Fish hatcheries at dams move live fish from their rearing tanks to a release trough, along a concrete causeway with little room to turn. Netting the fish twice injures them, and the trucks in use cannot sidle up to the trough. The hatcheries' operator needs a heavy-duty omnidirectional AGV, battery driven, with a tipping tank that takes on water and fish and pours them out together. With the tank off, the same vehicle must carry machinery.

People work beside it, so it must stop for them on every side. A full net of 100 kg may be rested on the edge of the tank's opening. The fish must meet nothing that traps or cuts them, and staff must be able to clean the whole inside. With a dead battery, it must still be possible to move the vehicle and to raise and lower the tank.

| Need | Target or limit |
|---|---|
| Volume | 20 a year |
| Load | 2 m³ of water with fish, or 5 t on the bare chassis |
| Travel | any direction, at least 0.4 m/s, 5 % slope |
| Ground | one wheel up to 30 mm off the plane of the other three; clearance at least 40 mm on level ground |
| Outline, tank down | at most 3.0 m long, 1.9 m wide |
| Filling | edge at most 1.8 m high, opening at least 0.9 m clear |
| Release | over a trough wall 0.8 m high; water falls at least 100 mm beyond the vehicle's end |
| Raising the full tank | at most 60 s |
| Empty mass | at most 3 t, for the site crane |
| Shift | 12 h, with 3 h of driving and 20 releases |
| Charging | 48 V site chargers |
| Environment | IP54, −15 to +45 °C |

## Design

**Four wheels on a poor causeway**

I start with the weight on the wheels. The vehicle will come out near 2.7 t, and the worst load is 5 t, so to be safe I size for 7.7 t, or 1.93 t a wheel, although the tank comes off for that load. On 5 % the slope pulls with 7,700 × 9.81 × 0.05 = 3.8 kN, and rolling at 2 % adds 1.5 kN.

Going any way without turning can be done with mecanum wheels, but each would put 1.9 t on one small roller, on wet concrete. Four steered drives would do it too, with eight motors. Two steered drives on one diagonal and two swivel castors on the other give the same freedom with four motors. Each drive wheel then needs 5.3 kN × 0.125 m / 2 = 330 N·m. A 1.5 kW servo with 4.8 N·m and an 80:1 planetary reducer gives about 350 after losses; the reducer bears 450. A 5 N·m brake on the fast shaft holds 400 N·m at the wheel, against the 236 that the slope asks for.

On 30 mm of unevenness a stiff frame would stand on three wheels. If a drive wheel lifts, the other needs 5.3 kN × 0.125 m = 660 N·m to climb the slope, more than its reducer bears. So the near pair sits on a beam that rocks ±3° on a 60 mm pin, and the far pair is fixed. The rubber buffers touch at 2.3°, which is 900 × sin 2.3° = 36 mm between the wheels. The pin hangs between two cross members, each a 100 × 80 × 10 box tube laid flat. With 19 kN in the middle of 1.32 m, each sees 6.3 kN·m, or about 97 MPa in the tube alone. The main beams are 80 × 80 × 10 tube. They take 24.5 kN each: in the middle of the 1.6 m wheelbase that is 9.8 kN·m, or 187 MPa in the tube alone, against a yield of 355.

Motor, reducer and brake have to turn with the wheel. With motor and reducer on one side the stack would reach 93 + 92 + 175 = 360 mm from the wheel's middle, and at 90° of steering only 308 mm are free to the equipment bay's floor. So I put the motor on one cheek of the fork and the reducer on the other, joined by a fast shaft through the hollow axle. The longer side now reaches 286 mm.

Turning a standing wheel takes about 0.6 × 18.9 kN × 25 mm = 280 N·m. A 2.4 N·m motor, 50:1 gearhead and 5:1 ring mesh give about 500. Steering covers ±110°, so a slip ring isn't needed. Eight torsion cables hang in a free 0.8 m arch and twist by 140° per metre.

**Pouring over the wall**

A gate in the tank's end seems simplest, but the tank ends 215 mm inside the bumper, so the water would fall on the deck, and a gate can trap fish. I make the tank a ladle: a box 1,200 wide and 600 high with a half-round far end, whose wall runs on up as a round collar. It is filled and emptied through that collar.

The hinge height follows from the trough. Hinged at the level of the tank's floor and tipped 100°, the lip would end about 230 mm above the ground, well below the wall. With the hinge at 1,150 mm the lip ends at 980 mm, and the rim's lowest point at 910. At 100° the pouring wall still falls by 10°, so the tank drains.

The volume to the brim is 1.18 in the box, 0.33 in the round end and 0.57 in the collar, about 2.07 m³ once the ribs are taken off. Full, that leaves some 60 mm of freeboard, of which the 5 % slope takes 30. Baffles would calm the water but hold back the fish and bar the way of whoever cleans, so all ribs inside run lengthwise. A valve in the roof lets air into the closed end as it rises.

Water and tank need about 25 kN·m at the start. Two 60 mm cylinders at 90 bar push with 25.4 kN each on a lever of 635 mm: 32.3 kN·m. Bores of 50 mm at 140 bar would push with 27.5 kN, but extended to 2.4 m their 36 mm rod taken alone buckles at 29.6 kN. That is only 1.08 times the push, where the trade asks for about 3, more than the barrel adds. The 45 mm rod taken alone buckles at 72 kN, 2.8 times the 25.4 kN, and with the barrel, which is 2.7 times as stiff over 1.3 m of the length, at about 109 kN, or 4.3 times. The barrels are 70 mm across and clear the hinge plates by 4.3 mm as the tank tips. At 10 l/min the 1,037 mm of travel take 35 s. Counterbalance valves hold the load, and a spring bolt locks the raised tank for service.

Each 50 mm hinge pin takes up to 30 kN, 22.5 mm from the upright's inner face: 55 MPa. Spherical bearings forgive the welded tank's error, and shims take up its width. A 65 mm rim on 16 gussets stiffens the mouth and bears the net.

**Twenty a year, with no big machining**

At this volume I want no press tools. Frame and tank are laser- or plasma-cut S355 and S235 plate, bent or rolled where needed, with sawn box tube for the frame's beams, all welded and painted; the tank is lined with epoxy. Neither weldment goes on a mill. The slewing rings' seats are milled in loose pads, which are screwed to the webs on a film of casting resin. Fork plates are milled, axles and pins turned and ground. The gear guards and stop-button niches are printed in PA12.

I buy wheels, castors, slewing rings, motors, reducers, cylinders, power unit, battery and most of the electrics; the I/O board is my own. A sealed cabinet in the middle bay holds the drives; an I/O node at each end gathers the leads there. Steel pipes run to elbows in the deck, and hoses lie free from there to swivels on the barrels.

The frame is welded upside down on its deck. The drive units are built on the bench and come in from below; battery, power unit and cabinet go in through the deck hatch. Uprights, tank and cylinders come last. The hatch comes off under the raised, locked tank.

Two scanners on one diagonal, a contact edge all round and four stop buttons cut power in two channels. A key lifts the brakes for pushing, from the battery or an outside 24 V supply. A hand pump of 25 cm³ raises the tank in about 235 strokes.

**Against the brief**

- Volume of 20 a year: met; apart from the contact edges' aluminium profile, no piece that I make needs a die or mould of its own.
- 2 m³: met at rest, with 60 mm of freeboard. But stopping from full speed in 130 mm, at 0.92 m/s², tilts the water by another 56 mm at the wall, so on the slope it spills: the collar must rise all round, or the vehicle brake more gently when full. Slosh in braking is to be tested.
- 5 t on the bare chassis: met if the load is centred, on level ground and, up to the height given here, on the slope. Without the tank and its gear the total is about 7.0 t, and a castor whose 80 mm trail points inward carries 3.5 × 450 / 820 = 1.92 t. With the centre of gravity 1 m up and the slope crosswise, the fixed far pair takes nearly all the tilting moment, and its castor bears up to 1.92 + 7.0 × 0.05 × 1 / 0.82 = 2.35 t. A tread 80 mm wide would carry only 2 t, so the castors have one of 100 mm and are rated 2.5 t. A tall load on the slope is still to be tested. The rating allows vehicle and load a common centre of gravity up to 0.58 × 0.82 / (7.0 × 0.05) = 1.36 m high, and each tall load must be checked against this. It must stand on bearers over the main beams, since the hatch, the tank's rests and other fittings stand proud of the deck.
- Any direction, 0.4 m/s, 5 %: met, at 0.49 m/s, if the rolling resistance, which I assume to be 2 %, stays below 3.1 %. The real 7.0 t need 300 N·m of the 350. The resistance must be measured before release; above 3.1 % the reducer needs a higher ratio.
- 30 mm uneven: met, 36 mm before the buffers touch, or 33 with a castor's trail pointing inward. If a wheel hangs free at full rock under 5 t, the other is overloaded. That takes ground more than 820 × sin 3° = 43 mm out of plane, where the brief allows 30, so the route must be measured before 5 t goes over it.
- 40 mm clearance: met, 52 mm.
- Outline: met, 2.60 m over the contact edges and 1.65 m over the lifting rings.
- Filling: met, edge at 1.62 m, or up to 1.8 where the collar is raised, and 1.04 m clear at the narrowest.
- Trough wall: met as drawn, with 110 mm to spare. The higher collar and spout of the next point leave only about 40, which must be checked once they are drawn.
- Water 100 mm beyond the end: met when fully raised, at 137 mm, but missed at the start. Until about 20° the rim's edge is still inside the bumper line, so the first slow water wets the far deck, and only from about 37° does the edge stand 100 mm out. Where the stream lands before that is to be tested. A spout alone would hang below the wall at full tip, so the collar's far side must also rise, within the 1.8 m allowed, and hold the water back until a short spout stands 100 mm out. At 1.8 m it holds 2 m³ until about 20°, and the spout must then reach 40 mm beyond the rim. Fully raised, its tip is 310 mm below the hinge, at 840. The model has neither the higher collar nor the spout yet. The collar's shape, and how wide the spout must be for the full stream, are still to be worked out, and both must come before release.
- Raising in 60 s: met, 2 × 28.3 cm² × 103.7 cm / 10 l/min = 35 s at rated flow. A pump of 6.5 l/min would take 54 s, which leaves little to spare; at 90 bar the same motor can drive the larger one.
- Empty mass: an estimated 2.7 t as drawn. The higher collar and its spout will use up part of the 0.3 t that is left, so the sum must be done again with them.
- 12 h shift: to be tested. I estimate 1.8 kWh for driving, 1.2 for electronics and 0.5 for releases, out of 4.8.
- 48 V charging: not shown yet. The battery charges at 13 A, and its charge input is fused at 20 A; the operator must say whether the site chargers keep to that and suit LiFePO4.
- Net on the edge: met; 1 kN on the 65 mm overhang is only 65 N·m, or 9 MPa in a single gusset.
- Cleaning: met in layout, by the wide opening and the lack of baffles: a lane 470 mm wide and 590 high leads to the end wall, and the sides are 360 mm from it.
- Fish: to be tested. There is no gate and no cross rib. One drain hole of 30 mm radius at each rib's near end could trap a fish, so each rib has eight holes of 8 mm there instead; the last 10 mm of water, which lie below the drain, leave when the tank tips. The drain's 41 mm pipe would lie open to the tank, so a plug on its cover fills it, with 1 mm of play all round. The level switch ends flush with the collar's wall, where a rod would stand some 65 mm into the water. How the smallest fish fare at the 8 mm holes is part of the test. The air valve's 80 mm bore still leaves a pocket 29 mm deep in the roof, which a flush grid must close.
- Stopping for people: to be tested on every side. The lifting rings stand 27 mm outside the contact edge, so they must come off before it drives.
- Dead battery: the hand pump can raise and lower the tank, but the force on its lever under a full one is to be tested. Key and socket free the brakes from an outside 24 V supply; the force needed to push or tow the vehicle is to be tested. On the slope, with the tank full, it is at least 4.7 × 9.81 × 0.07 = 3.2 kN, so there it must be towed.
- IP54 and −15 to +45 °C: to be tested. The lithium battery must be charged above freezing, so the vehicle charges indoors in winter. Whether the site has a frost-free place is still to be asked; without one the battery needs a heater.

design.py (build123d, millimetres) builds the pieces and their assembly, and ends with product, the parts list, where each made piece names the folder of its shop programs. Its other words: bodies: what moves as one, the first standing still; joins: how the copies of a body hold; joints: a tree, each at 0 in the pose drawn; stops: copies that meet at the end of a range; loops: pins that close a linkage; couples: gears, screws, belts and cables; rolls: how it runs on the floor; cables: drawn only; order: each copy with the way it comes from, and how far; show: about six seconds of the product at work; along: threaded on before the wire is fixed; bends: pressed aside as the other moves; carries: the load of its use; yearly: how many are made in a year; spec: the ratings, loads, sizes and flows of such a product; drives: what moves each axis; tools: tool points with their payload. Part 1 of 6:

FILE: design.py
"""X runs across, y along; the near end is at -y."""
import math

from build123d import *


# Stock sheet and plate
T1, T3, T5, T6, T10, T13, T19, T25 = 0.91, 3.04, 4.76, 6.35, 9.53, 12.7, 19.05, 25.4
CLEAR = {3: 3.4, 4: 4.5, 5: 5.5, 6: 6.6, 8: 9, 10: 11, 12: 13.5, 16: 17.5}  # clearance holes, ISO 273

# Chassis
HALF_W, HALF_L, DECK = 750, 1250, 470
SKIN, BULKHEAD_T, FLOOR_T = T13, T10, T10  # deck, side and end plates; the walls and the floor of the bay
UNDER = DECK - SKIN  # underside of the deck
BAND = 203  # lower edge of the side band
END_X, SIDE_Y = 600, 1050  # where the plates end and the corner covers begin
WHEEL_X, WHEEL_Y = 450, 800  # half track and half wheelbase
BEAM_X, BEAM_W, BEAM_H, BEAM_WALL, BEAM_R = 660, 80, 80, 10, 15  # box tube 80 x 80 x 10; the steering gear swings under it at full rock
CROSS_W, CROSS_H = 100, 80  # box tube 100 x 80 x 10, laid flat
WELD_GAP, HORN = 0.2, 5.5  # over a beam in a bulkhead; where the bulkhead ends over the beam's upper corners
BEAM_PLAY = 1  # a bulkhead's window is so much larger than the box tube, EN 10210-2; its inner edge places the beam
BEAM_IN, BEAM_OUT = BEAM_X - BEAM_W / 2, BEAM_X + BEAM_W / 2
AXLE_BAY = 140  # from a wheel's centre to the cross member on each side
BAY_Y = 470  # half length of the equipment bay
SKIRT_X, SKIRT_Y, SKIRT_CHAMFER, SKIRT_SEAM = 695, 1190, 112, 170
SKIRT_SCREW, SKIRT_SCREW_ZS, TACK_XS, TACK_D = 157, (116, 180), (200, 210), 3  # the panel in each end of the skirt; the holes beside it, by which its frame is located
APRON = 52
LEDGE, LEDGE_OUT = 105, 5  # top of the ledge; how far it stands beyond the band
FLOOR = LEDGE - T6
EDGE_W, EDGE_H, RAIL_W, RAIL_H, RAIL_T = 45, 31, 40, 25, 3  # contact edge and its flanged C rail
EDGE_NECK, EDGE_FOOT, EDGE_PLAY = (2.5, 6), (5, 12), 0.3  # depth and height of the edge's T foot; its play in the rail
EDGE_TAIL, EDGE_LEAD_D, EDGE_BEND = 60, 4, 15  # the foot ends so far before a mitre, and the lead leaves its end; room for the lead's bend
SEAM = 1.5
HATCH_X, HATCH_Y, HATCH_LAP, GASKET = 575, 468, 35, 2
SQUEEZED = 0.8 * GASKET
FOAM, SPACER, SPACER_HOLE = 4.5, 3, 16.5  # foam gaskets are squeezed by a third, down to spacers round their screws
HATCH_T, COAMING = T6, T6  # the hatch lies on a raised rim, which keeps the deck's water out
HATCH_EYES = [(-400, 0), (400, 0)]  # M8 for eye bolts, closed by screws
SERVICE_X, SERVICE_Y, SERVICE_LAP = 142, 138, (14, 34)  # openings over the drive units
REST_X, REST_YS = 240, (-990, -610)  # over the cross members
DOWN_SWITCH, DOWN_THREAD, DOWN_GAP = (-415, -1128), 50, 14  # set under the empty tank, which sinks 8 when it is full
ELBOWS, ELBOW_Z, ELBOW_THREAD = ((250, 712), (205, 678)), 20, 16  # the oil comes up through the deck here, on each side
HOSE_D, PIPE_D, PIPE_Z = 12, 10, 320  # DN6 hose; steel pipe, and its height in the far bulkhead
GLAND, GLAND_THREAD, GLAND_H = (-596, 290), 20, 22  # for the lead of the tank's sensors
ANTENNA, ANTENNA_THREAD, ANTENNA_STUD = (-719, -400), 14, 16  # outside the left cylinder
GREASE_POINT, GREASE_THREAD, GREASE_SHANK = (-719, -520), 12, 30  # feeds the inner pendulum bush through a line
OPENING_R = 30
LOOM_X, LOOM_Z = 150, 356  # the drive cables leave the bay here
DUCT_X, DUCT_Z, DUCT_D, DUCT_YS = 698, 310, 32, (790, 990)  # the end trunks run here, through two hangers each
ENTRY_SIZE, ENTRY_R = (56, 44), 8  # windows for the cable entries
GUSSET_DROP, GUSSET_TOE, GUSSET_X, GUSSET_WINDOW = 220, 40, 250, (124, 50, 12)  # behind the end plates
NODE_Y = WHEEL_Y + AXLE_BAY + CROSS_W
TRUNK_Y = NODE_Y + 18  # the trunks cross under the end nodes
BARB = 0.8  # on rubber entries, bushes and liners
NODE_PITCH = 240
NODE_COVER_Y, NODE_COVER, NODE_LAP, NODE_FRAME = 1136, (450, 172), (35, 10), 9  # a flush cover over each end node; its lap on a frame, and the frame's under the deck
VENT_X, VENT_D = -300, 5  # vents and drains a closed tube

# Fittings in the band
LAMP_X, LAMP_Y, LAMP_Z, LAMP_D, LAMP_PCD, LAMP_HOLE = 540, 740, 259, 94, 76, 60
STATUS_X, STATUS_Y, STATUS_Z, STATUS_PITCH, STATUS_HOLE = 537, 1000, 414, 68, 14
SONAR_X, SONAR_Z = 383, 412
PLUG_D, PLUG_HOLE = 92, 76
RING_Y, RING_Z = 585, 412
RATING, RATING_SIZE = (398, 260), (97, 83)
DOOR_Y, DOOR_Z, DOOR_W, DOOR_H, DOOR_GAP, DOOR_LAP = -100, 326, 500, 192, 2, 12
DOOR_HINGE_ZS, DOOR_LOCK = (258, 394), (-315, 264)
DOOR_SEAL, DOOR_SEAL_W = SKIN - T5 + 0.9, 9  # hollow sponge, 10.5 high when free; squeezed by a quarter it presses with 80 N in all
HINGE_HOLE = (16, 11)  # a leaf's screws, from the knuckle and from its middle
KNUCKLE, DOOR_SWING = 6.5, 170  # the hinge pin stands off the wall; the open door lies on a lifting ring
PANEL, PANEL_SIZE, PANEL_HOLES = (354, 324), (146, 166), (66, 76)
DECK_SEAM, DECK_SEAM_H = (-540, 630), 3

# Corner covers
COVER_R = 28  # a rolled corner needs eight thicknesses inside
COVER_LOW, COVER_FLAT = 165, 75
COVER_X, COVER_Y = HALF_W - END_X, HALF_L - SIDE_Y
COVER_SCREW, COVER_SCREW_ZS = 27, (227, 335, 443)
WALL_Z, WALL_H, WALL_LEG = 335, 250, 58  # the wall behind a corner cover
NICHE, NICHE_Z, NICHE_BACK, NICHE_MOUTH = 55, 390, 44, 64
SCANNER, SCANNER_PITCH = (-31, 50), 36
SHELF_OUTLINE = (-100, 6), (-20, 6), (-6, 20), (-6, 150), (-18, 150)
WALL_WINDOW, WALL_WINDOW_AT = (64, 170), 70

# Pendulum
PIVOT_Z, PIVOT_D, ROCK = 252, 60, 3
RING_TOP, PAD_T, PAD_D = 327, 22, 310
RING_D, RING_BORE = 286, 150  # the two pilots of the slewing ring
WEB_Y, WEB_END = 50, 590
BUFFER_X, BUFFER_D, BUFFER_H = 200, 50, 20  # the rubber meets the deck at 2.3 degrees
STOP_X, STOP_W = 275, 60  # at ROCK both webs lie flat on a steel bar under the deck, with 34 kN if a wheel hangs under the full tank
WEB_KNEES, WEB_BELLY, WEB_LAND, WEB_TIP = (-160, -60, 70, 215), 72, (250, 320), 384  # where the webs' edges turn
CARRIER_STEP, CARRIER_LOBE = (-300, -200), ((70, 100, 185, 215), 310)  # the lobe closes the window for the cables
CASTER_H, CASTER_HOLES, CASTER_PAD = 280, (80, 60), (220, 180)
RING_PCD = 262

# Steered drive units
WHEEL_D, WHEEL_W, HUB_W = 250, 100, 80
AXLE_Z = WHEEL_D / 2
FORK_Z, FORK_R, BASE_T = 260, 122, 22  # underside, radius and faced thickness of the base plate
CHEEK_IN, CHEEK_T, CHEEK_HALF, CHEEK_LOW = 55, 38.1, 100, 68
CHEEK_OUT, CHEEK_MID = CHEEK_IN + CHEEK_T, CHEEK_IN + 19
CHEEK_SCREW, CHEEK_DOWEL, CHEEK_WAIST = 62, 83, 55
DOWEL_SLOT = (10, 8.04)  # for each cheek's second dowel; it lies along the line between the two, and takes up their pitch
SEAT_X, SEAT_W, SEAT_DEPTH = 76, 50, 1  # the cheeks' seats, faced in the base plate
CABLE_WAY, CABLE_WINDOW, CABLE_NOTCH = 44, (57, 90), 33  # width; middle and length of the base plate's windows; depth in the cheeks
LOOP_TOP, LOOP_W, LOOP_LEG, LOOP_FOOT = 330, 56, 43, 67
CLAMP_T, CLAMP_SCREW, CLAMP_DROP = 12, 30, 13  # the cable clamps on the cheeks; their cables run so far under the base plate
EAR = 50  # the base plate reaches so far round the pinion
FLANGE, FLANGE_PILOT, FLANGE_PCD, PILOT_H, PILOT_SEAT = 130, 110, 145, 3.5, 4  # 130 frame servo flange, and the depth of its seat
CONE_D, CUP_D, BEARING_T, CUP_T = 55, 90, 23, 17.5  # 32011
SHOULDER, SEAL_RING_L, SHIM_T, BEARING_COVER_T = 52, 11, 2, 18
AXLE_D, SEAL_D, SEAL_T, CHEEK_BORE = 60, 110, 8, 80
AXLE_ENDS, AXLE_FLATS, AXLE_BORES = (-86, 113), (48, 36), (43, 25)
FLATS_PLAY = 0.1  # the axle's flats are so much narrower than the 36 of the reducer's socket
HUB_D, HUB_L, JAW_GAP, SPIDER_T = 40, 25, 16, 12  # jaw coupling, size 19
WHEEL_KEY, PINION_KEY = (18, 11, 50), (8, 7, 40)
MODULE, RING_TEETH, PINION_TEETH, BACKLASH = 3, 100, 20, 0.12
GEAR_CENTRES = MODULE * (RING_TEETH + PINION_TEETH) / 2
PINION_ANGLE, ENCODER_ANGLE, STOP_ANGLES = 90, 54, (240, 270)
RING_H, INNER_PCD, PINION_Z, PINION_H, PINION_HUB = 40, 180, 288, 32, (40, 14)
TRACTION_RATIO, STEERING_RATIO, STEER = 80, 50, 110
CASTER_D, CASTER_W, TRAIL = 200, 100, 80

# Equipment bay
CABINET_X, CABINET_Y, CABINET_H, CABINET_LIP, MOUNT_H = 280, 320, 280, 30, 20
CABINET_Z = FLOOR + MOUNT_H
FLOOR_DRAINS, FLOOR_DRAIN_D = (600, 430), 20
LEVER, LEVER_D, LEVER_L, LEVER_Z, CLIP_PITCH = (-590, -100), 20, 500, 22, 300  # the hand pump's lever lies inside the left door
TRAY, TRAY_SIZE, TRAY_H, TRAY_HOLES = (428, -30), (216, 730), 40, (70, 335)
SWITCH_X, ISOLATOR, FUSE, CHARGER = 640, (-275, 280), (-165, 280), (-55, 280)  # behind the right door
RELEASE_KEY, RELEASE_SOCKET, SOCKET_THREAD = (-34, 340), (0, 340), 16  # there too, to lift the brakes for pushing or towing
BOARD, BOARD_SIZE, BOARD_HOLES, BOARD_R, BOARD_T, STANDOFF = (-165, 10), (140, 90), (65, 40), 3, 1.6, 10

# Tank: a ladle with no gate, lined with epoxy. It is filled and poured through its collar: 2.1 m3 to the brim, spilling from 10 degrees.
# Fully tipped, its pouring wall falls by 10 degrees, or by 7 on a 5 % grade.
# All its ribs run lengthwise, so that the fish slide out with the water and a man can creep to the end wall
TANK_W, TANK_H, TANK_R, TANK_Z, TANK_LIP = 1200, 600, 65, 513, 3
TANK_X, TANK_TOP = TANK_W / 2, TANK_Z + TANK_H
TANK_MID = TANK_Z + TANK_H / 2
DRUM_Y, DRUM_TOP, RIM_W, GUSSETS, GUSSET_H = 485, 1614, 65, 16, 82
WINDOW_X, WINDOW_Z, RIB_X, RIB_LEG, RIB_T = 527, 225, 187, 50, 5
RECESS = (RIB_LEG + RIB_T) / math.sqrt(2)
DRUM_SEAM = 0.5  # root gap of the rolled plate
FLOOR_RIB_H, ROOF_RIB_H, STRINGER_W, SNIPE, RIB_CLIP, LIMBER_D = 130, 70, 80, 120, 6, 8  # ribs over the rests, stringers behind the rod pins
AIR_VALVE, AIR_BORE, AIR_FLANGE, AIR_PCD, AIR_FLANGE_T = (0, -900), 80, 140, 116, 8  # lets air into the closed end as it rises
DRAIN_Z, DRAIN_D, DRAIN_WALL, DRAIN_OUT = 548, 48.3, 3.6, 20
DRAIN_PLATE, DRAIN_PLATE_Z, DRAIN_SCREW = (108, 112), 532, 42
LEVEL_ANGLE, LEVEL_Z, LEVEL_BOSS, LEVEL_SEAL, LEVEL_NOSE = 165, 1320, 18, 1.5, 14  # low water alarm
REMOTE, REMOTE_TURN = (-425, -1138), -8

# Tipping gear
HINGE_Y, HINGE_Z, HINGE_D, HINGE_R, TIP = 990, 1150, 50, 62, 100
HINGE_PLATE_Y, HINGE_PLATE_Z, HINGE_PLATE_R, HINGE_RIB_ZS = 500, 610, 70, (1040, 1195)
BALL_OUTER, BALL_SPHERE, BALL_WIDTHS = 75, 66, (28, 35)  # spherical plain bearing GE 50, ISO 12240-1
HINGE_SHIM, BOSS_FLANGE, BOSS_SPIGOT, BOSS_SCREW = 5, (136, 20), 90, (50, 27)  # the shims take up the welded tank's width
LOCK_ARM, LOCK_ANGLE, LOCK_R, LOCK_HOLE = 250, 100, 40, 25  # the bolt in the left upright that holds the raised tank for service
LOCK_SLOT = (-2, 4)  # degrees from full tip; the pistons bottom at +0.9, so the cylinders can't push against the bolt
BOLT_D, BOLT_THREAD, BOLT_STROKE = 20, 30, 25
ROD_PIN, BASE_PIN, EYE_D = (-745, 675), (615, 547), 40
PAD_LEAN, PAD_HALF, PAD_PITCH, PAD_HOLE, PAD_ZS = 26, 105, 158, 65, (585, 1043)
EYE_W, LUG_IN, LUG_OUT = 63, TANK_X + T13, 704
CYLINDER_X = (LUG_IN + LUG_OUT) / 2
UPRIGHT_X, UPRIGHT_LEAN, UPRIGHT_BACK = 626.5, 23, 1040
FLANGE_KNEES, FLANGE_HEEL = ((708, 345), (668, 460)), (120, 170)  # the upright's flange narrows here: x, and the run up its slope; the runs between which it does so inside
RIB_IN, RIB_FRONT, RIB_BACK, RIB_CORNER = 260, DRUM_Y + 110, HINGE_Y + 30, (120, 130)
FOOT = DECK + T13  # top of an upright's foot plate
FOOT_X, FOOT_Y = (612, 745), (520, 1045)
STRIP_X, STRIP_YS = 720, (560, 740, 860, 1010)  # outer row of foot bolts
BEAM_BOLT_X, BEAM_BOLT_YS = 672, (545, 1015)  # inner row, tapped through deck and beam together
KEEPER_SLOT, KEEPER_HOLE = 6, (20, 16)  # a keeper plate's depth in the pin; its screws, along and from its edge
PIN_PLAY = 0.3  # in the cylinders' lugs, which are welded up on a pin
LEAD_IN = 0.5  # chamfer at the mouth of a seat
EDGE_BREAK = 0.5  # ground on the cut edges that lie open to the hand, before painting
PRESS = 0.02  # of bearing rings and dowels
GREASE_WAY, GREASE_OUTLET, NIPPLE, NIPPLE_DEPTH, FITTING_L = 7, 4, 8, 8, 18

AT = {}  # the places of each piece's copies
ENDS = [Location(), Rot(0, 0, 180)]  # the far end is the near end turned about
BASE = (Align.CENTER, Align.CENTER, Align.MIN)
TOP = (Align.CENTER, Align.CENTER, Align.MAX)


def sin(degrees):
    return math.sin(math.radians(degrees))


def cos(degrees):
    return math.cos(math.radians(degrees))


def tan(degrees):
    return math.tan(math.radians(degrees))


def polar(radius, degrees):
    return radius * cos(degrees), radius * sin(degrees)


def tangent(point, radius, side, centre=(0, 0)):
    """Where a line from the point touches a circle: anticlockwise of it (side 1) or clockwise."""
    dx, dy = point[0] - centre[0], point[1] - centre[1]
    x, y = polar(radius, math.degrees(math.atan2(dy, dx) + side * math.acos(radius / math.hypot(dx, dy))))
    return centre[0] + x, centre[1] + y


def circle_of(pcd, count, start=0):
    return [polar(pcd / 2, start + 360 * k / count) for k in range(count)]


def corners(dx, dy, about=(0, 0)):
    return [(about[0] + i * dx, about[1] + j * dy) for i in (-1, 1) for j in (-1, 1)]


def holes(points, d):
    """Round holes in the open sketch."""
    with Locations(*points):
        Circle(d / 2, mode=Mode.SUBTRACT)


def window(centre, width, height, radius):
    """A rounded opening in the open sketch."""
    with Locations(centre):
        RectangleRounded(width, height, radius, mode=Mode.SUBTRACT)


def outline(*points, mode=Mode.ADD):
    """A polygon in the open sketch, whichever way round its points are listed."""
    area = sum(a[0] * b[1] - b[0] * a[1] for a, b in zip(points, points[1:] + points[:1]))
    Polygon(*(points if area > 0 else points[::-1]), align=None, mode=mode)


def span(x0, x1, y0, y1, mode=Mode.ADD):
    outline((x0, y0), (x1, y0), (x1, y1), (x0, y1), mode=mode)


def round_off(sketch, points, radius):
    """Rounds those corners of a sketch that lie nearest to the points."""
    fillet([sketch.vertices().sort_by_distance((*p, 0))[0] for p in points], radius)


def rim_of(part, end, axis=Axis.Z):
    """The outer edges of a part's last (-1) or first (0) face along the axis."""
    return part.faces().filter_by(axis).sort_by(axis)[end].outer_wire().edges()


def bores(points, z, d, depth, mode=Mode.SUBTRACT):
    """Holes along z in the open part: up from z, or down if depth is negative."""
    with Locations(*[(x, y, z + depth / 2) for x, y in points]):
        Cylinder(d / 2, abs(depth), mode=mode)


def pegs(points, z, d, height):
    bores(points, z, d, height, Mode.ADD)


def block(x0, x1, y0, y1, z0, z1, mode=Mode.ADD):
    with Locations(((x0 + x1) / 2, (y0 + y1) / 2, (z0 + z1) / 2)):
        Box(abs(x1 - x0), abs(y1 - y0), abs(z1 - z0), mode=mode)


def turned(*profile):
    """A piece turned about z, from its (radius, z) profile."""
    with BuildPart() as part:
        with BuildSketch(Plane.XZ):
            outline(*profile)
        revolve(axis=Axis.Z)
    return part.part


def folded(points, thickness, radius):
    """The section of a bent strip: points along its outer face, with the metal on their left; radius is the inner one."""
    way = [(Vector(b) - Vector(a)).normalized() for a, b in zip(points, points[1:])]
    left = [Vector(-w.Y, w.X) for w in way]
    shifts = [left[0], *((p + q) / (1 + p.dot(q)) for p, q in zip(left, left[1:])), left[-1]]
    inner = [tuple(Vector(p) + s * thickness)[:2] for p, s in zip(points, shifts)]
    with BuildSketch() as section:
        outline(*points, *inner[::-1])
        round_off(section, points[1:-1], radius + thickness)
        round_off(section, inner[1:-1], radius)
    return section.sketch


def facing(at, way, x=None):
    return Location(Plane(origin=at, z_dir=way, x_dir=x))


def across(y, x=0, z=0):
    """Upright across the vehicle, facing the near end."""
    return facing((x, y, z), (0, -1, 0), (1, 0, 0))


def along(x, y=0, z=0):
    """Upright along the vehicle, facing right."""
    return facing((x, y, z), (1, 0, 0), (0, 1, 0))


def both_ends(*places):
    return [end * p for end in ENDS for p in places]


def both_sides(place, thickness):
    """A flat plate's place, and the same plate turned over for the other side."""
    p = Plane(place)
    o, x, z = p.origin + p.z_dir * thickness, p.x_dir, p.z_dir
    return [place, facing((-o.X, o.Y, o.Z), (z.X, -z.Y, -z.Z), (-x.X, x.Y, x.Z))]


def twins(*places):
    """The places of a piece that is symmetric in its own x, then their mirror images."""
    planes = [Plane(p) for p in places]
    return [*places, *(facing((-p.origin.X, p.origin.Y, p.origin.Z), (-p.z_dir.X, p.z_dir.Y, p.z_dir.Z), (p.x_dir.X, -p.x_dir.Y, -p.x_dir.Z)) for p in planes)]


def on(places, points, z=0):
    """Places at the points and height z of each of the places."""
    return [p * Pos(x, y, z) for p in places for x, y in points]


def under(places, points, z=0):
    """The same, turned over."""
    return [p * Rot(180, 0, 0) for p in on(places, points, z)]


# ---------------------------------------------------------------- standard fasteners
def make_cap_screw(d, length):
    """ISO 4762."""
    head, key = {3: (5.5, 2.5), 4: (7, 3), 5: (8.5, 4), 6: (10, 5), 8: (13, 6), 10: (16, 8), 12: (18, 10), 16: (24, 14)}[d]
    with BuildPart() as screw:
        Cylinder(head / 2, d, align=BASE)
        chamfer(screw.edges().sort_by(Axis.Z)[-1], d / 10)
        Cylinder(d / 2, length, align=TOP)
        with BuildSketch(Plane.XY.offset(d)):
            RegularPolygon(key / 2, 6, major_radius=False)
        extrude(amount=-0.55 * d, mode=Mode.SUBTRACT)
    return screw.part


def make_button_screw(d, length):
    """ISO 7380."""
    head, key = {3: (5.7, 2), 4: (7.6, 2.5), 5: (9.5, 3), 6: (10.5, 4), 8: (14, 5), 10: (17.5, 6)}[d]
    height = 0.55 * d
    with BuildPart() as screw:
        with BuildSketch(Plane.XZ):
            with BuildLine():
                Polyline((0.65 * key, height), (0, height), (0, -length), (d / 2, -length), (d / 2, 0), (head / 2, 0), (head / 2, 0.15 * height))
                RadiusArc((head / 2, 0.15 * height), (0.65 * key, height), -0.6 * head)
            make_face()
        revolve(axis=Axis.Z)
        with BuildSketch(Plane.XY.offset(height)):
            RegularPolygon(key / 2, 6, major_radius=False)
        extrude(amount=-0.6 * height, mode=Mode.SUBTRACT)
    return screw.part


SUNK_HEAD = {8: 17.92}  # ISO 10642


def make_sunk_screw(d, length):
    """ISO 10642; z = 0 is the top of its head."""
    r = SUNK_HEAD[d] / 2
    with BuildPart() as screw:
        add(turned((0, -length), (d / 2, -length), (d / 2, d / 2 - r), (r, 0), (0, 0)))
        with BuildSketch():
            RegularPolygon(2.5, 6, major_radius=False)
        extrude(amount=-3, mode=Mode.SUBTRACT)
    return screw.part


def make_cover_screw():
    """M6 x 10 with a captive black cap."""
    with BuildPart() as screw:
        Cylinder(13, 2.5, align=BASE)
        fillet(screw.edges().sort_by(Axis.Z)[-1], 1.5)
        Cylinder(3, 10, align=TOP)
        with BuildSketch(Plane.XY.offset(2.5)):
            RegularPolygon(2, 6, major_radius=False)
        extrude(amount=-2, mode=Mode.SUBTRACT)
    return screw.part


def make_key(width, height, length):
    """DIN 6885 A, lying along x on z = 0."""
    with BuildPart() as key:
        with BuildSketch():
            SlotOverall(length, width)
        extrude(amount=height)
    return key.part


def make_hex_plug(d, length, across_flats, height):
    with BuildPart() as plug:
        with BuildSketch():
            RegularPolygon(across_flats / 2, 6, major_radius=False)
        extrude(amount=height)
        Cylinder(d / 2, length, align=TOP)
    return plug.part


def make_stud_buffer(d, height, stud, length):
    with BuildPart() as buffer:
        Cylinder(d / 2, height, align=BASE)
        fillet(buffer.edges().sort_by(Axis.Z)[-1], 2)
        Cylinder(stud / 2, length, align=TOP)
    return buffer.part


# ---------------------------------------------------------------- welded frame
DRIVE_XYS = [(WHEEL_X, -WHEEL_Y), (-WHEEL_X, WHEEL_Y)]
HATCH_SCREWS = corners(HATCH_X - 17, HATCH_Y - 17) + corners(HATCH_X - 17, 150) + corners(190, HATCH_Y - 17)
SERVICE_SCREWS = [(k * (SERVICE_X - 20), s * (SERVICE_Y + 19)) for k in (-1, 0, 1) for s in (-1, 1)]
NODE_COVER_XYS = [(0, -NODE_COVER_Y), (0, NODE_COVER_Y)]
NODE_COVER_SCREWS = corners(NODE_COVER[0] / 2 - 18, NODE_COVER[1] / 2 - 30)
ELBOW_XYS, ELBOW_HOLE, DOWN_HOLE = [(s * x, y) for s in (1, -1) for x, y in ELBOWS], ELBOW_THREAD + 0.5, 18.5
RESTS = [(s * REST_X, y) for y in REST_YS for s in (-1, 1)]
FOOT_BOLTS = [(STRIP_X, y) for y in STRIP_YS] + [(BEAM_BOLT_X, y) for y in BEAM_BOLT_YS]
LAMP_SCREWS = circle_of(LAMP_PCD, 4)
STATUS_SCREWS = [(-STATUS_PITCH / 2, 0), (STATUS_PITCH / 2, 0)]
RATING_SCREWS = corners(RATING_SIZE[0] / 2 - 5, RATING_SIZE[1] / 2 - 5)
HINGE_LINE = DOOR_Y + DOOR_W / 2
LEAF_SCREWS = {s: [(HINGE_LINE + s * HINGE_HOLE[0], z + k * HINGE_HOLE[1]) for z in DOOR_HINGE_ZS for k in (-1, 1)] for s in (-1, 1)}


def make_deck():
    with BuildPart() as deck:
        with BuildSketch():
            Rectangle(2 * HALF_W, 2 * SIDE_Y)
            Rectangle(2 * END_X, 2 * HALF_L)
            window((0, 0), 2 * (HATCH_X - HATCH_LAP), 2 * (HATCH_Y - HATCH_LAP), OPENING_R)
            holes(HATCH_SCREWS, 8)
            for x, y in DRIVE_XYS:
                window((x, y), 2 * SERVICE_X, 2 * SERVICE_Y, OPENING_R)
                holes([(x + i, y + j) for i, j in SERVICE_SCREWS], 6)
            for centre in NODE_COVER_XYS:
                window(centre, *NODE_COVER, 15)
            for side in (-1, 1):
                holes([(side * STRIP_X, y) for y in STRIP_YS], CLEAR[16])
                holes([(side * BEAM_BOLT_X, y) for y in BEAM_BOLT_YS], 16)
            holes(RESTS, 10)
            holes(ELBOW_XYS, ELBOW_HOLE)
            holes([DOWN_SWITCH], DOWN_HOLE)
            holes([GLAND], GLAND_THREAD)
            holes([ANTENNA], ANTENNA_THREAD)
            holes([GREASE_POINT], GREASE_THREAD)
        extrude(amount=SKIN)
        openings = deck.faces().sort_by(Axis.Z)[-1].inner_wires().filter_by(lambda wire: len(wire.edges()) > 1).sort_by(SortBy.LENGTH)[:-1]  # the hatch's is welded to the coaming
        chamfer(rim_of(deck, -1) + openings.edges(), EDGE_BREAK)
    return deck.part


def lamp_seats(lamps, status_lamps):
    holes(lamps, LAMP_HOLE)
    holes([(x + i, y + j) for x, y in lamps for i, j in LAMP_SCREWS], 4)
    holes(status_lamps, STATUS_HOLE)
    holes([(x + i, y + j) for x, y in status_lamps for i, j in STATUS_SCREWS], 4)


def make_side_plate(panel):
    with BuildPart() as plate:
        with BuildSketch():
            span(-SIDE_Y, SIDE_Y, BAND, UNDER)
            span(*DECK_SEAM, UNDER - DECK_SEAM_H, UNDER, Mode.SUBTRACT)  # a rubber strip closes it
            lamp_seats([(s * LAMP_Y, LAMP_Z) for s in (-1, 1)], [(s * STATUS_Y, STATUS_Z) for s in (-1, 1)])
            holes([(s * RING_Y, RING_Z) for s in (-1, 1)], 25)
            window((DOOR_Y, DOOR_Z), DOOR_W, DOOR_H, 6)
            holes(LEAF_SCREWS[1], 5)
            if panel:
                window(PANEL, PANEL_SIZE[0] - 30, PANEL_SIZE[1] - 30, 5)
                holes(corners(*PANEL_HOLES, PANEL), 4)
        extrude(amount=SKIN)
        doorway = plate.faces().sort_by(Axis.Z)[-1].inner_wires().sort_by(SortBy.LENGTH)[-1].edges()
        chamfer(rim_of(plate, -1).filter_by(lambda edge: edge.center().Y < UNDER - DECK_SEAM_H - 1) + doorway, EDGE_BREAK)
    return plate.part


def make_end_plate(near):
    with BuildPart() as plate:
        with BuildSketch():
            span(-END_X, END_X, BAND, UNDER)
            lamp_seats([(s * LAMP_X, LAMP_Z) for s in (-1, 1)], [(s * STATUS_X, STATUS_Z) for s in (-1, 1)])
            holes([(s * SONAR_X, SONAR_Z) for s in (-1, 1)], 20)
            if near:
                holes([(0, PIVOT_Z)], PLUG_HOLE)  # the pendulum pin goes in here
                holes([(RATING[0] + i, RATING[1] + j) for i, j in RATING_SCREWS], 3)
        extrude(amount=SKIN)
        chamfer(rim_of(plate, -1).sort_by(Axis.Y)[:-1], EDGE_BREAK)  # its top edge is welded to the deck
    return plate.part


def box_tube(plane, width, height, length):
    with BuildPart() as tube:
        with BuildSketch(plane):
            RectangleRounded(width, height, BEAM_R)
            RectangleRounded(width - 2 * BEAM_WALL, height - 2 * BEAM_WALL, BEAM_R - BEAM_WALL, mode=Mode.SUBTRACT)
        extrude(amount=length / 2, both=True)
    return tube.part


def make_main_beam(side):
    with BuildPart() as beam:
        add(box_tube(Plane.XZ, BEAM_W, BEAM_H, 2 * SIDE_Y))
        bores([(side * (BEAM_BOLT_X - BEAM_X), y) for y in BEAM_BOLT_YS], BEAM_H / 2, 16, -BEAM_WALL - 5)
    return beam.part


def make_cross_member(node):
    with BuildPart() as member:
        add(box_tube(Plane.YZ, CROSS_W, CROSS_H, 2 * BEAM_IN))
        with Locations(*[across(-CROSS_W / 2, s * NODE_PITCH / 2) for s in (-1, 1)]):
            if node:
                Cylinder(3, 2 * BEAM_WALL + 4, mode=Mode.SUBTRACT)
        bores([(VENT_X, 0)], -CROSS_H / 2, VENT_D, BEAM_WALL)
    return member.part


def make_bulkhead(pipes):
    """It follows the main beams round all four corners, and is seal-welded to them and to the deck."""
    width, height = BEAM_W + BEAM_PLAY, BEAM_H + BEAM_PLAY
    inside, skirt, step, mouth = HALF_W - SKIN, SKIRT_X - T5, BAND + T5, width / 2 - BEAM_R + HORN
    right = [(skirt, FLOOR), (skirt, step), (inside, step), (inside, UNDER)]
    with BuildPart() as bulkhead:
        with BuildSketch():
            outline(*right, *[(-x, z) for x, z in right[::-1]])
            for x in (-BEAM_IN - width / 2, BEAM_IN + width / 2):
                window((x, UNDER + WELD_GAP - height / 2), width, height, BEAM_R)
                span(x - mouth, x + mouth, UNDER - BEAM_R, UNDER, Mode.SUBTRACT)
            window((LOOM_X, LOOM_Z), *ENTRY_SIZE, ENTRY_R)
            holes([(-DUCT_X, DUCT_Z)], DUCT_D)
            if pipes:
                holes([(x, PIPE_Z) for x, _ in ELBOW_XYS], DUCT_D)
        extrude(amount=BULKHEAD_T)
    return bulkhead.part


GUSSET_L = HALF_L - SKIN - NODE_Y
GUSSET_LEADS, GUSSET_TRUNK = (GUSSET_L / 2, -CROSS_H / 2 - 5), (HALF_L - SKIN - TRUNK_Y, DUCT_Z - UNDER)


def make_end_gusset():
    heel = GUSSET_L + 10
    with BuildPart() as gusset:
        with BuildSketch():
            outline((0, 0), (GUSSET_L, 0), (GUSSET_L, -CROSS_H), (heel, -CROSS_H), (heel, 35 - GUSSET_DROP), (GUSSET_TOE, -GUSSET_DROP), (0, -GUSSET_DROP))
            window(GUSSET_LEADS, *GUSSET_WINDOW)  # for the lamps' and sensors' leads
            holes([GUSSET_TRUNK], DUCT_D)
        extrude(amount=T13)
    return gusset.part


def make_window_liner(width, height, radius, plate):
    """Rubber edging for a window in a plate that lies under z = 0."""
    with BuildPart() as liner:
        for grow, z, amount, taper in ((4, 0, 2, 0), (0, 0, -plate, 0), (BARB, -plate, -3, 20)):
            with BuildSketch(Plane.XY.offset(z)):
                RectangleRounded(width + 2 * grow, height + 2 * grow, radius + grow)
            extrude(amount=amount, taper=taper)
        with BuildSketch(Plane.XY.offset(2)):
            RectangleRounded(width - 4, height - 4, radius - 2)
        extrude(amount=-plate - 5, mode=Mode.SUBTRACT)
    return liner.part


def make_cable_hanger():
    """Under a main beam."""
    top, r = UNDER - BEAM_H - DUCT_Z, DUCT_D / 2 + 10
    with BuildPart() as hanger:
        with BuildSketch():
            Circle(r)
            left, right = (DUCT_X - BEAM_OUT + BEAM_R, top), (DUCT_X - BEAM_IN - BEAM_R, top)
            outline(left, tangent(left, r, 1), tangent(right, r, -1), right)
            holes([(0, 0)], DUCT_D)
        extrude(amount=T5)
    return hanger.part


def make_grommet():
    return turned((5.3, -T5), (DUCT_D / 2, -T5), (DUCT_D / 2, 0), (DUCT_D / 2 + 5, 0), (DUCT_D / 2 + 5, 3), (8, 6), (5.3, 6))


def make_node_frame():
    """Under the opening over an end node."""
    with BuildPart() as frame:
        with BuildSketch():
            RectangleRounded(*[size + 2 * NODE_FRAME for size in NODE_COVER], 15)
            window((0, 0), *[size - 2 * lap for size, lap in zip(NODE_COVER, NODE_LAP)], 15)
            holes(NODE_COVER_SCREWS, 8)
        extrude(amount=T10)
    return frame.part


def make_tapping_strip():
    with BuildPart() as strip:
        with BuildSketch():
            span(BEAM_OUT + 2, HALF_W - SKIN, *FOOT_Y)
            holes([(STRIP_X, y) for y in STRIP_YS], 16)
        extrude(amount=T19)
    return strip.part


LIFTING_BOSS = HALF_W - SKIN - BEAM_OUT


def make_lifting_boss():
    """Tapped M24, between main beam and side plate."""
    return turned((12, 0), (23.5, 0), (24, 0.5), (24, LIFTING_BOSS - 0.5), (23.5, LIFTING_BOSS), (12, LIFTING_BOSS))


def make_strip(length, width, thickness):
    with BuildPart() as strip:
        with BuildSketch():
            Rectangle(length, width)
        extrude(amount=thickness)
    return strip.part


SIDE_SOFFIT = (2 * SIDE_Y, HALF_W - SKIN - SKIRT_X + T5)
END_SOFFIT = (2 * END_X - 30, HALF_L - SKIN - SKIRT_Y + 15)
SEAM_SEAL = (DECK_SEAM[1] - DECK_SEAM[0], SKIN)
SKIRT_H, APRON_H, APRON_MID = BAND - LEDGE, FLOOR - APRON, (FLOOR + APRON) / 2
SKIRT_SCREWS = [(k * SKIRT_SCREW, z) for k in (-1, 0, 1) for z in SKIRT_SCREW_ZS]
EDGE_Z = LEDGE - EDGE_H / 2  # the contact edge's middle
APRON_HOLE = facing((SKIRT_X - SKIRT_CHAMFER / 2, SKIRT_CHAMFER / 2 - SKIRT_Y, 0), (-1, 1, 0), (1, 1, 0))  # on the outside of the apron's corner, facing in


def skirt_strip(start, height, places, d):
    """A quarter of the way round, with holes at half its height over the places."""
    with BuildPart() as strip:
        with BuildSketch():
            add(folded([(start, -SKIRT_Y), (SKIRT_X - SKIRT_CHAMFER, -SKIRT_Y), (SKIRT_X, SKIRT_CHAMFER - SKIRT_Y), (SKIRT_X, 0)], T5, 6))
        extrude(amount=height)
        with Locations(*[Pos(0, 0, height / 2) * place for place in places]):
            Cylinder(d / 2, 4 * T5, mode=Mode.SUBTRACT)
    return strip.part


def make_skirt_quarter():
    return skirt_strip(SKIRT_SEAM, SKIRT_H, [across(-SKIRT_Y, x) for x in TACK_XS], TACK_D)


def make_apron_quarter(dressed=True):
    """Carries the skirt on under the ledge, so that a stone meets it before a motor. The contact edges' leads come in at its corner."""
    with BuildPart() as apron:
        add(skirt_strip(0, APRON_H, [APRON_HOLE], DUCT_D))
        if dressed:  # above and below, as two of the four are turned over
            chamfer((rim_of(apron, 0) + rim_of(apron, -1)).filter_by(lambda edge: edge.length > T5 + 0.1 or edge.geom_type == GeomType.CIRCLE), EDGE_BREAK)
    return apron.part


def make_skirt_panel():
    with BuildPart() as panel:
        with BuildSketch():
            span(SEAM - SKIRT_SEAM, SKIRT_SEAM - SEAM, LEDGE + SEAM, BAND - SEAM)
            holes(SKIRT_SCREWS, CLEAR[5])
        extrude(amount=T5)
    return panel.part


def make_panel_frame():
    """Bridges the gap in the skirt from behind."""
    with BuildPart() as frame:
        with BuildSketch():
            span(-TACK_XS[1] - 15, TACK_XS[1] + 15, LEDGE, BAND)
            window((0, sum(SKIRT_SCREW_ZS) / 2), 2 * SKIRT_SCREW - 24, SKIRT_SCREW_ZS[1] - SKIRT_SCREW_ZS[0] - 20, 10)
            holes(SKIRT_SCREWS, 5)
        extrude(amount=T5)
    return frame.part


LEDGE_X, LEDGE_Y = HALF_W + LEDGE_OUT, HALF_L + LEDGE_OUT
RAIL_IN = RAIL_W - 16  # the rails' screws, from the ledge's rim
SIDE_RAIL = LEDGE_Y - RAIL_W
SIDE_RAIL_SCREWS = (90, SIDE_RAIL / 2, SIDE_RAIL - 90)
END_RAIL_SCREWS = (-660, -220, 220, 660)
RAIL_HOLE_X, RAIL_HOLE_D = LEDGE_X - EDGE_TAIL + 11, 11  # the end edge's lead and plug come out through the back of its rail


def make_ledge_quarter():
    x, y = SKIRT_X - T5, SKIRT_Y - T5
    cut = SKIRT_CHAMFER - T5 * (1 - tan(22.5))
    with BuildPart() as ledge:
        with BuildSketch():
            outline((0, -LEDGE_Y), (LEDGE_X, -LEDGE_Y), (LEDGE_X, 0), (x, 0), (x, cut - y), (x - cut, -y), (0, -y))
            holes([(LEDGE_X - RAIL_IN, -s) for s in SIDE_RAIL_SCREWS] + [(s, RAIL_IN - LEDGE_Y) for s in END_RAIL_SCREWS if s > 0], 5)
        extrude(amount=T6)
    return ledge.part


def edge_foot(middle, play=0):
    """The corners of the contact edge's T foot or, with play, of its slot."""
    neck, foot, back = (EDGE_NECK[1] + play) / 2, (EDGE_FOOT[1] + play) / 2, EDGE_NECK[0] + EDGE_FOOT[0] + play
    half = [(0, neck), (EDGE_NECK[0], neck), (EDGE_NECK[0], foot), (back, foot)]
    return [(y, middle + z) for y, z in half] + [(y, middle - z) for y, z in half[::-1]]


RAIL_SLOT = edge_foot(FLOOR - EDGE_Z, EDGE_PLAY)
RAIL_C = [v + RAIL_T for v in RAIL_SLOT[3]]  # the C's outer corner
RAIL_SECTION = [(0, 0), (RAIL_W, 0), (RAIL_W, RAIL_T), (RAIL_C[0], RAIL_T), tuple(RAIL_C), (RAIL_T, RAIL_C[1]), (RAIL_T, RAIL_H), (0, RAIL_H), *RAIL_SLOT]


def make_edge_rail(length, screws, lead=False):
    """Flanged aluminium C profile along x; its face lies under the ledge's rim."""
    with BuildPart() as rail:
        with BuildSketch(Plane.YZ):
            outline(*RAIL_SECTION)
        extrude(amount=length / 2, both=True)
        bores([(s, RAIL_IN) for s in screws], 0, CLEAR[5], RAIL_T)
        if lead:
            with Locations(across(RAIL_C[0], -RAIL_HOLE_X, FLOOR - EDGE_Z)):
                Cylinder(RAIL_HOLE_D / 2, RAIL_T, align=BASE, mode=Mode.SUBTRACT)
    return rail.part


def make_contact_edge(length, mitres):
    """A hollow rubber switching strip along x, with its back on y = 0 and its nose toward -y. Its T foot slides into the rail, and its lead trails behind it in the slot."""
    with BuildPart() as edge:
        with BuildSketch(Plane.YZ):
            with BuildLine():
                Polyline((EDGE_H / 2 - EDGE_W, -EDGE_H / 2), (0, -EDGE_H / 2), (0, EDGE_H / 2), (EDGE_H / 2 - EDGE_W, EDGE_H / 2))
                ThreePointArc((EDGE_H / 2 - EDGE_W, EDGE_H / 2), (-EDGE_W, 0), (EDGE_H / 2 - EDGE_W, -EDGE_H / 2))
            make_face()
            holes([(EDGE_H / 2 - EDGE_W, 0)], EDGE_H - 10)
        extrude(amount=length / 2 + EDGE_W, both=True)
        with BuildSketch():
            outline((-length / 2, 0), (length / 2, 0), (length / 2 + EDGE_W, -EDGE_W), (-length / 2 - EDGE_W * (mitres == 2), -EDGE_W))
        extrude(amount=EDGE_H, both=True, mode=Mode.INTERSECT)
        with BuildSketch(Plane.YZ.offset(-length / 2)):
            outline(*edge_foot(0))
        extrude(amount=length - EDGE_TAIL)
    return edge.part


def quarters(z, height):
    """The four places of a piece drawn for the near right quarter; two are turned over."""
    return both_ends(Pos(0, 0, z), Pos(0, 0, z + height) * Rot(0, 180, 0))


CROSS_Z = UNDER - CROSS_H / 2
AT["Deck"] = [Pos(0, 0, UNDER)]
AT["Right side plate"], AT["Left side plate"] = [[p] for p in both_sides(along(HALF_W - SKIN), SKIN)]
AT["Near end plate"], AT["Far end plate"] = [[p] for p in both_ends(across(SKIN - HALF_L))]
AT["Right main beam"], AT["Left main beam"] = [[Pos(s * BEAM_X, 0, UNDER - BEAM_H / 2)] for s in (1, -1)]
AT["Outer cross member"] = both_ends(Pos(0, -WHEEL_Y - AXLE_BAY - CROSS_W / 2, CROSS_Z))
AT["Inner cross member"] = both_ends(Pos(0, -WHEEL_Y + AXLE_BAY + CROSS_W / 2, CROSS_Z))
AT["Bulkhead"], AT["Far bulkhead"] = [[p] for p in both_ends(across(-BAY_Y))]
AT["End gusset"] = both_ends(*both_sides(along(GUSSET_X, SKIN - HALF_L, UNDER), T13))
AT["Cable hanger"] = both_ends(*[across(T5 - y, -DUCT_X, DUCT_Z) for y in DUCT_YS])
AT["Grommet"] = both_ends(*[across(-y, -DUCT_X, DUCT_Z) for y in (BAY_Y + BULKHEAD_T, *DUCT_YS)], along(-GUSSET_X, -TRUNK_Y, DUCT_Z),
                          *twins(Pos(0, 0, APRON_MID) * APRON_HOLE * Pos(0, 0, T5)))
AT["Pipe grommet"] = on(AT["Far bulkhead"], [(x, PIPE_Z) for x, _ in ELBOW_XYS], BULKHEAD_T)
AT["Gusset liner"] = on(AT["End gusset"], [GUSSET_LEADS], T13)
AT["Seam seal"] = [Pos(s * (HALF_W - SKIN / 2), sum(DECK_SEAM) / 2, UNDER - DECK_SEAM_H) * Rot(0, 0, 90) for s in (1, -1)]
AT["Tapping strip"] = both_sides(Pos(0, 0, UNDER - T19), T19)
AT["Node frame"] = [Pos(x, y, UNDER - T10) for x, y in NODE_COVER_XYS]
AT["Lifting boss"] = twins(*[along(BEAM_OUT, s * RING_Y, RING_Z) for s in (-1, 1)])
AT["Side soffit"] = both_ends(Pos(HALF_W - SKIN - SIDE_SOFFIT[1] / 2, 0, BAND) * Rot(0, 0, 90))
AT["End soffit"] = both_ends(Pos(0, SKIN - HALF_L + END_SOFFIT[1] / 2, BAND))
AT["Skirt quarter"], AT["Apron quarter"] = quarters(LEDGE, SKIRT_H), quarters(APRON, APRON_H)
AT["Skirt panel"], AT["Panel frame"] = both_ends(across(T5 - SKIRT_Y)), both_ends(across(2 * T5 - SKIRT_Y))
AT["Skirt screw"] = on(AT["Skirt panel"], SKIRT_SCREWS, T5)
AT["Ledge quarter"] = quarters(FLOOR, T6)
AT["Floor"] = [Pos(0, 0, FLOOR - FLOOR_T)]
AT["Breather drain"] = under(AT["Floor"], corners(*FLOOR_DRAINS))
AT["End rail"] = both_ends(facing((0, -LEDGE_Y, FLOOR), (0, 0, -1), (-1, 0, 0)))
AT["Side rail"] = both_ends(*[facing((LEDGE_X, s * SIDE_RAIL / 2, FLOOR), (0, 0, -1), (0, -1, 0)) for s in (-1, 1)])
SIDE_RAIL_HOLES = [s - SIDE_RAIL / 2 for s in SIDE_RAIL_SCREWS]
AT["Rail screw"] = on(AT["End rail"], [(s, RAIL_IN) for s in END_RAIL_SCREWS], RAIL_T) + on(AT["Side rail"], [(s, RAIL_IN) for s in SIDE_RAIL_HOLES], RAIL_T)
AT["End contact edge"] = both_ends(Pos(0, -LEDGE_Y, EDGE_Z))
AT["Side contact edge"] = both_ends(*[facing((LEDGE_X, s * (LEDGE_Y + SEAM) / 2, EDGE_Z), (0, 0, s), (0, s, 0)) for s in (-1, 1)])


# ---------------------------------------------------------------- corner covers; origin under the near right corner
WALL_SCREWS = [p for z in COVER_SCREW_ZS for p in (across(0, COVER_SCREW - COVER_X, z), along(0, COVER_Y - COVER_SCREW, z))]
DIAGONAL = facing((-NICHE / 2, NICHE / 2, NICHE_Z), (1, -1, 0), (1, 1, 0))  # the back of the niche
SCANNER_SCREWS = [(0, -SCANNER_PITCH / 2), (0, SCANNER_PITCH / 2)]
SHELF = WALL_Z - WALL_H / 2 - T5


def make_corner_wall():
    a, b = (WALL_LEG - COVER_X, T3), (-T3, COVER_Y - WALL_LEG)
    slant = Plane(origin=(*a, WALL_Z), x_dir=(b[0] - a[0], b[1] - a[1], 0), z_dir=(b[1] - a[1], a[0] - b[0], 0))
    with BuildPart() as wall:
        with BuildSketch(Plane.XY.offset(WALL_Z - WALL_H / 2)):
            add(folded([(-COVER_X, T3), a, b, (-T3, COVER_Y)], T6, 10))
        extrude(amount=WALL_H)
        with BuildSketch(slant):
            with Locations((WALL_WINDOW_AT, 0)):
                RectangleRounded(*WALL_WINDOW, 10)  # the stop button's contacts reach through
        extrude(amount=-T6, mode=Mode.SUBTRACT)
        with Locations(*WALL_SCREWS):
            Cylinder(3, 12, align=TOP, mode=Mode.SUBTRACT)
    return wall.part


def make_scanner_shelf():
    with BuildPart() as shelf:
        with BuildSketch():
            outline(*SHELF_OUTLINE)
            holes([(SCANNER[0] + x, SCANNER[1] + y) for x, y in SCANNER_SCREWS], CLEAR[4])
        extrude(amount=T5)
    return shelf.part

def make_corner_cover(left, dressed=True):
    with BuildPart() as cover:
        with BuildSketch(Plane.XY.offset(COVER_LOW)):
            add(folded([(SEAM - COVER_X, 0), (0, 0), (0, COVER_Y - SEAM)], T3, COVER_R - T3))
        extrude(amount=DECK - COVER_LOW)
        for face, way, leg in ((Plane.XZ, -1, COVER_X - SEAM), (Plane.YZ, 1, COVER_Y - SEAM)):
            with BuildSketch(face):
                outline((way * COVER_FLAT, COVER_LOW), (way * leg, COVER_LOW), (way * leg, BAND))
                outline((way * COVER_R, NICHE_Z - NICHE_MOUTH / 2), (way * NICHE, NICHE_Z - NICHE_BACK / 2),
                        (way * NICHE, NICHE_Z + NICHE_BACK / 2), (way * COVER_R, NICHE_Z + NICHE_MOUTH / 2))
            extrude(amount=-T3, mode=Mode.SUBTRACT)
        block(-COVER_R, 1, -1, COVER_R, NICHE_Z - NICHE_MOUTH / 2, NICHE_Z + NICHE_MOUTH / 2, Mode.SUBTRACT)
        if dressed:  # all round the outer skin and the niche's mouth
            skin = [cover.faces().filter_by(Axis.Y).sort_by(Axis.Y)[0], cover.faces().filter_by(Axis.X).sort_by(Axis.X)[-1],
                    *cover.faces().filter_by(GeomType.CYLINDER).filter_by(lambda face: face.radius > COVER_R - 1)]
            chamfer([edge for face in skin for edge in face.edges() if sum(edge in other.edges() for other in skin) == 1], EDGE_BREAK)
        with Locations(*WALL_SCREWS):
            Cylinder(CLEAR[6] / 2, T3, align=TOP, mode=Mode.SUBTRACT)
        if left:
            mirror(about=Plane.YZ, mode=Mode.REPLACE)
    return cover.part


def make_corner_cap():
    with BuildPart() as cap:
        with BuildSketch() as plan:
            span(SEAM - COVER_X, -T3, T3, COVER_Y - SEAM)
            round_off(plan, [(-T3, T3)], COVER_R - T3)
        extrude(amount=T3)
    return cap.part


def make_stop_niche():
    """The recess for a stop button, bonded in behind the cover's window."""
    wall, lap = 3, NICHE + 8
    deep = (NICHE - COVER_R) / math.sqrt(2)
    with BuildPart() as niche:
        with BuildSketch(Plane.XY.offset(NICHE_Z)) as plan:
            outline((-T3, T3), (-T3, lap), (-T3 - wall, lap), (-T3 - wall, lap - T3 - wall - 1), (T3 + wall + 1 - lap, T3 + wall), (-lap, T3 + wall), (-lap, T3))
            round_off(plan, [(-T3, T3)], COVER_R - T3)
        extrude(amount=NICHE_MOUTH / 2 + 6, both=True)
        with BuildSketch(Plane(DIAGONAL * Rot(0, -90, 0))):
            outline((0, -NICHE_BACK / 2), (deep, -NICHE_MOUTH / 2), (40, -NICHE_MOUTH / 2), (40, NICHE_MOUTH / 2), (deep, NICHE_MOUTH / 2), (0, NICHE_BACK / 2))
        extrude(amount=NICHE, both=True, mode=Mode.SUBTRACT)
        with Locations(DIAGONAL):
            Cylinder(22.3 / 2, 20, mode=Mode.SUBTRACT)  # IEC 60947-5-1 panel hole
    return niche.part


NICHE_WALL = (8 - 1) / math.sqrt(2)


def make_stop_body():
    with BuildPart() as body:
        Cylinder(14.5, 8, align=BASE)
        fillet(body.edges().sort_by(Axis.Z)[-1], 1.2)
        Cylinder(11, 14, align=TOP)
        block(-7.5, 7.5, -7.5, 7.5, -46, -14)  # two NC contacts
    return body.part


def make_stop_head():
    with BuildPart() as head:
        pegs([(0, 0)], 15, 30, 15)
        fillet(head.edges().sort_by(Axis.Z)[-1], 7)
        pegs([(0, 0)], 8, 18, 7)
    return head.part


def make_ring_nut(thread, across_flats, height):
    with BuildPart() as nut:
        with BuildSketch():
            RegularPolygon(across_flats / 2, 6, major_radius=False)
            holes([(0, 0)], thread)
        extrude(amount=-height)
    return nut.part


def make_scanner():
    """Hangs head down; it sweeps under the cover and over the ledge."""
    with BuildPart() as scanner:
        Box(46, 50, 42, align=TOP)
        fillet(scanner.edges().filter_by(Axis.Z), 8)
        with Locations((0, 0, -42)):
            Cone(17, 19, 28, align=TOP)
        fillet(scanner.edges().sort_by(Axis.Z)[0], 3)
        bores(SCANNER_SCREWS, 0, 4, -8)
        with Locations(along(-23, 0, -20)):
            Cylinder(6, 10, align=TOP)  # M12 plug
    return scanner.part


RIGHT_CORNER, LEFT_CORNER = Pos(HALF_W, -HALF_L, 0), Pos(-HALF_W, -HALF_L, 0)
STOPS = both_ends(*twins(RIGHT_CORNER * DIAGONAL))
AT["Corner wall"] = both_ends(RIGHT_CORNER, LEFT_CORNER * Pos(0, 0, 2 * WALL_Z) * Rot(0, 180, 0))
AT["Scanner shelf"] = both_ends(RIGHT_CORNER * Pos(0, 0, SHELF))
AT["Right corner cover"], AT["Left corner cover"] = both_ends(RIGHT_CORNER), both_ends(LEFT_CORNER)
AT["Corner cap"] = both_ends(*both_sides(RIGHT_CORNER * Pos(0, 0, DECK - T3), T3))
AT["Stop niche"] = both_ends(RIGHT_CORNER, LEFT_CORNER * Rot(0, 0, -90))
AT["Cover screw"] = both_ends(*twins(*[RIGHT_CORNER * p for p in WALL_SCREWS]))
AT["Stop button"], AT["Stop button head"], AT["Stop button nut"] = STOPS, STOPS, on(STOPS, [(0, 0)], -NICHE_WALL)
AT["Scanner"] = on(AT["Scanner shelf"], [SCANNER])
AT["Scanner screw"] = on(AT["Scanner"], SCANNER_SCREWS, T5)


# ---------------------------------------------------------------- fittings in the band; z points out of the wall
def make_lamp():
    with BuildPart() as lamp:
        Cylinder(LAMP_D / 2, 5, align=BASE)
        fillet(lamp.edges().sort_by(Axis.Z)[-1], 3)
        Cylinder(LAMP_HOLE / 2 - 1, 30, align=TOP)
        bores([(0, 0)], 5, 56, -8)
        bores(LAMP_SCREWS, 0, CLEAR[4], 5)
    return lamp.part


def make_lamp_lens():
    with BuildPart() as lens:
        pegs([(0, 0)], -3, 56, 9)
        fillet(lens.edges().sort_by(Axis.Z)[-1], 2)
        with Locations(*[(x, y, 6) for x, y in [(0, 0), *circle_of(35, 6)]]):
            Cone(7.5, 4, 2, align=BASE)  # one optic to each LED
    return lens.part


def make_status_lamp():
    with BuildPart() as lamp:
        with BuildSketch():
            RectangleRounded(STATUS_PITCH + 12, 33, 6)
            holes(STATUS_SCREWS, CLEAR[4])
        extrude(amount=4)
        Cylinder(STATUS_HOLE / 2 - 1, 14, align=TOP)
    return lamp.part


def make_status_lens():
    with BuildPart() as lens:
        block(-29, 29, -14, 14, 4, 5)
        with BuildSketch(Plane.XY.offset(5)):
            with Locations((0, -8), (0, 8)):
                SlotOverall(56, 11)
        extrude(amount=4)
        fillet(lens.edges().group_by(Axis.Z)[-1], 3)
    return lens.part


def make_threaded_sensor(d, length, head, height):
    with BuildPart() as sensor:
        Cylinder(head / 2, height, align=BASE)
        chamfer(sensor.edges().sort_by(Axis.Z)[-1], 1)
        Cylinder(d / 2, length, align=TOP)
    return sensor.part
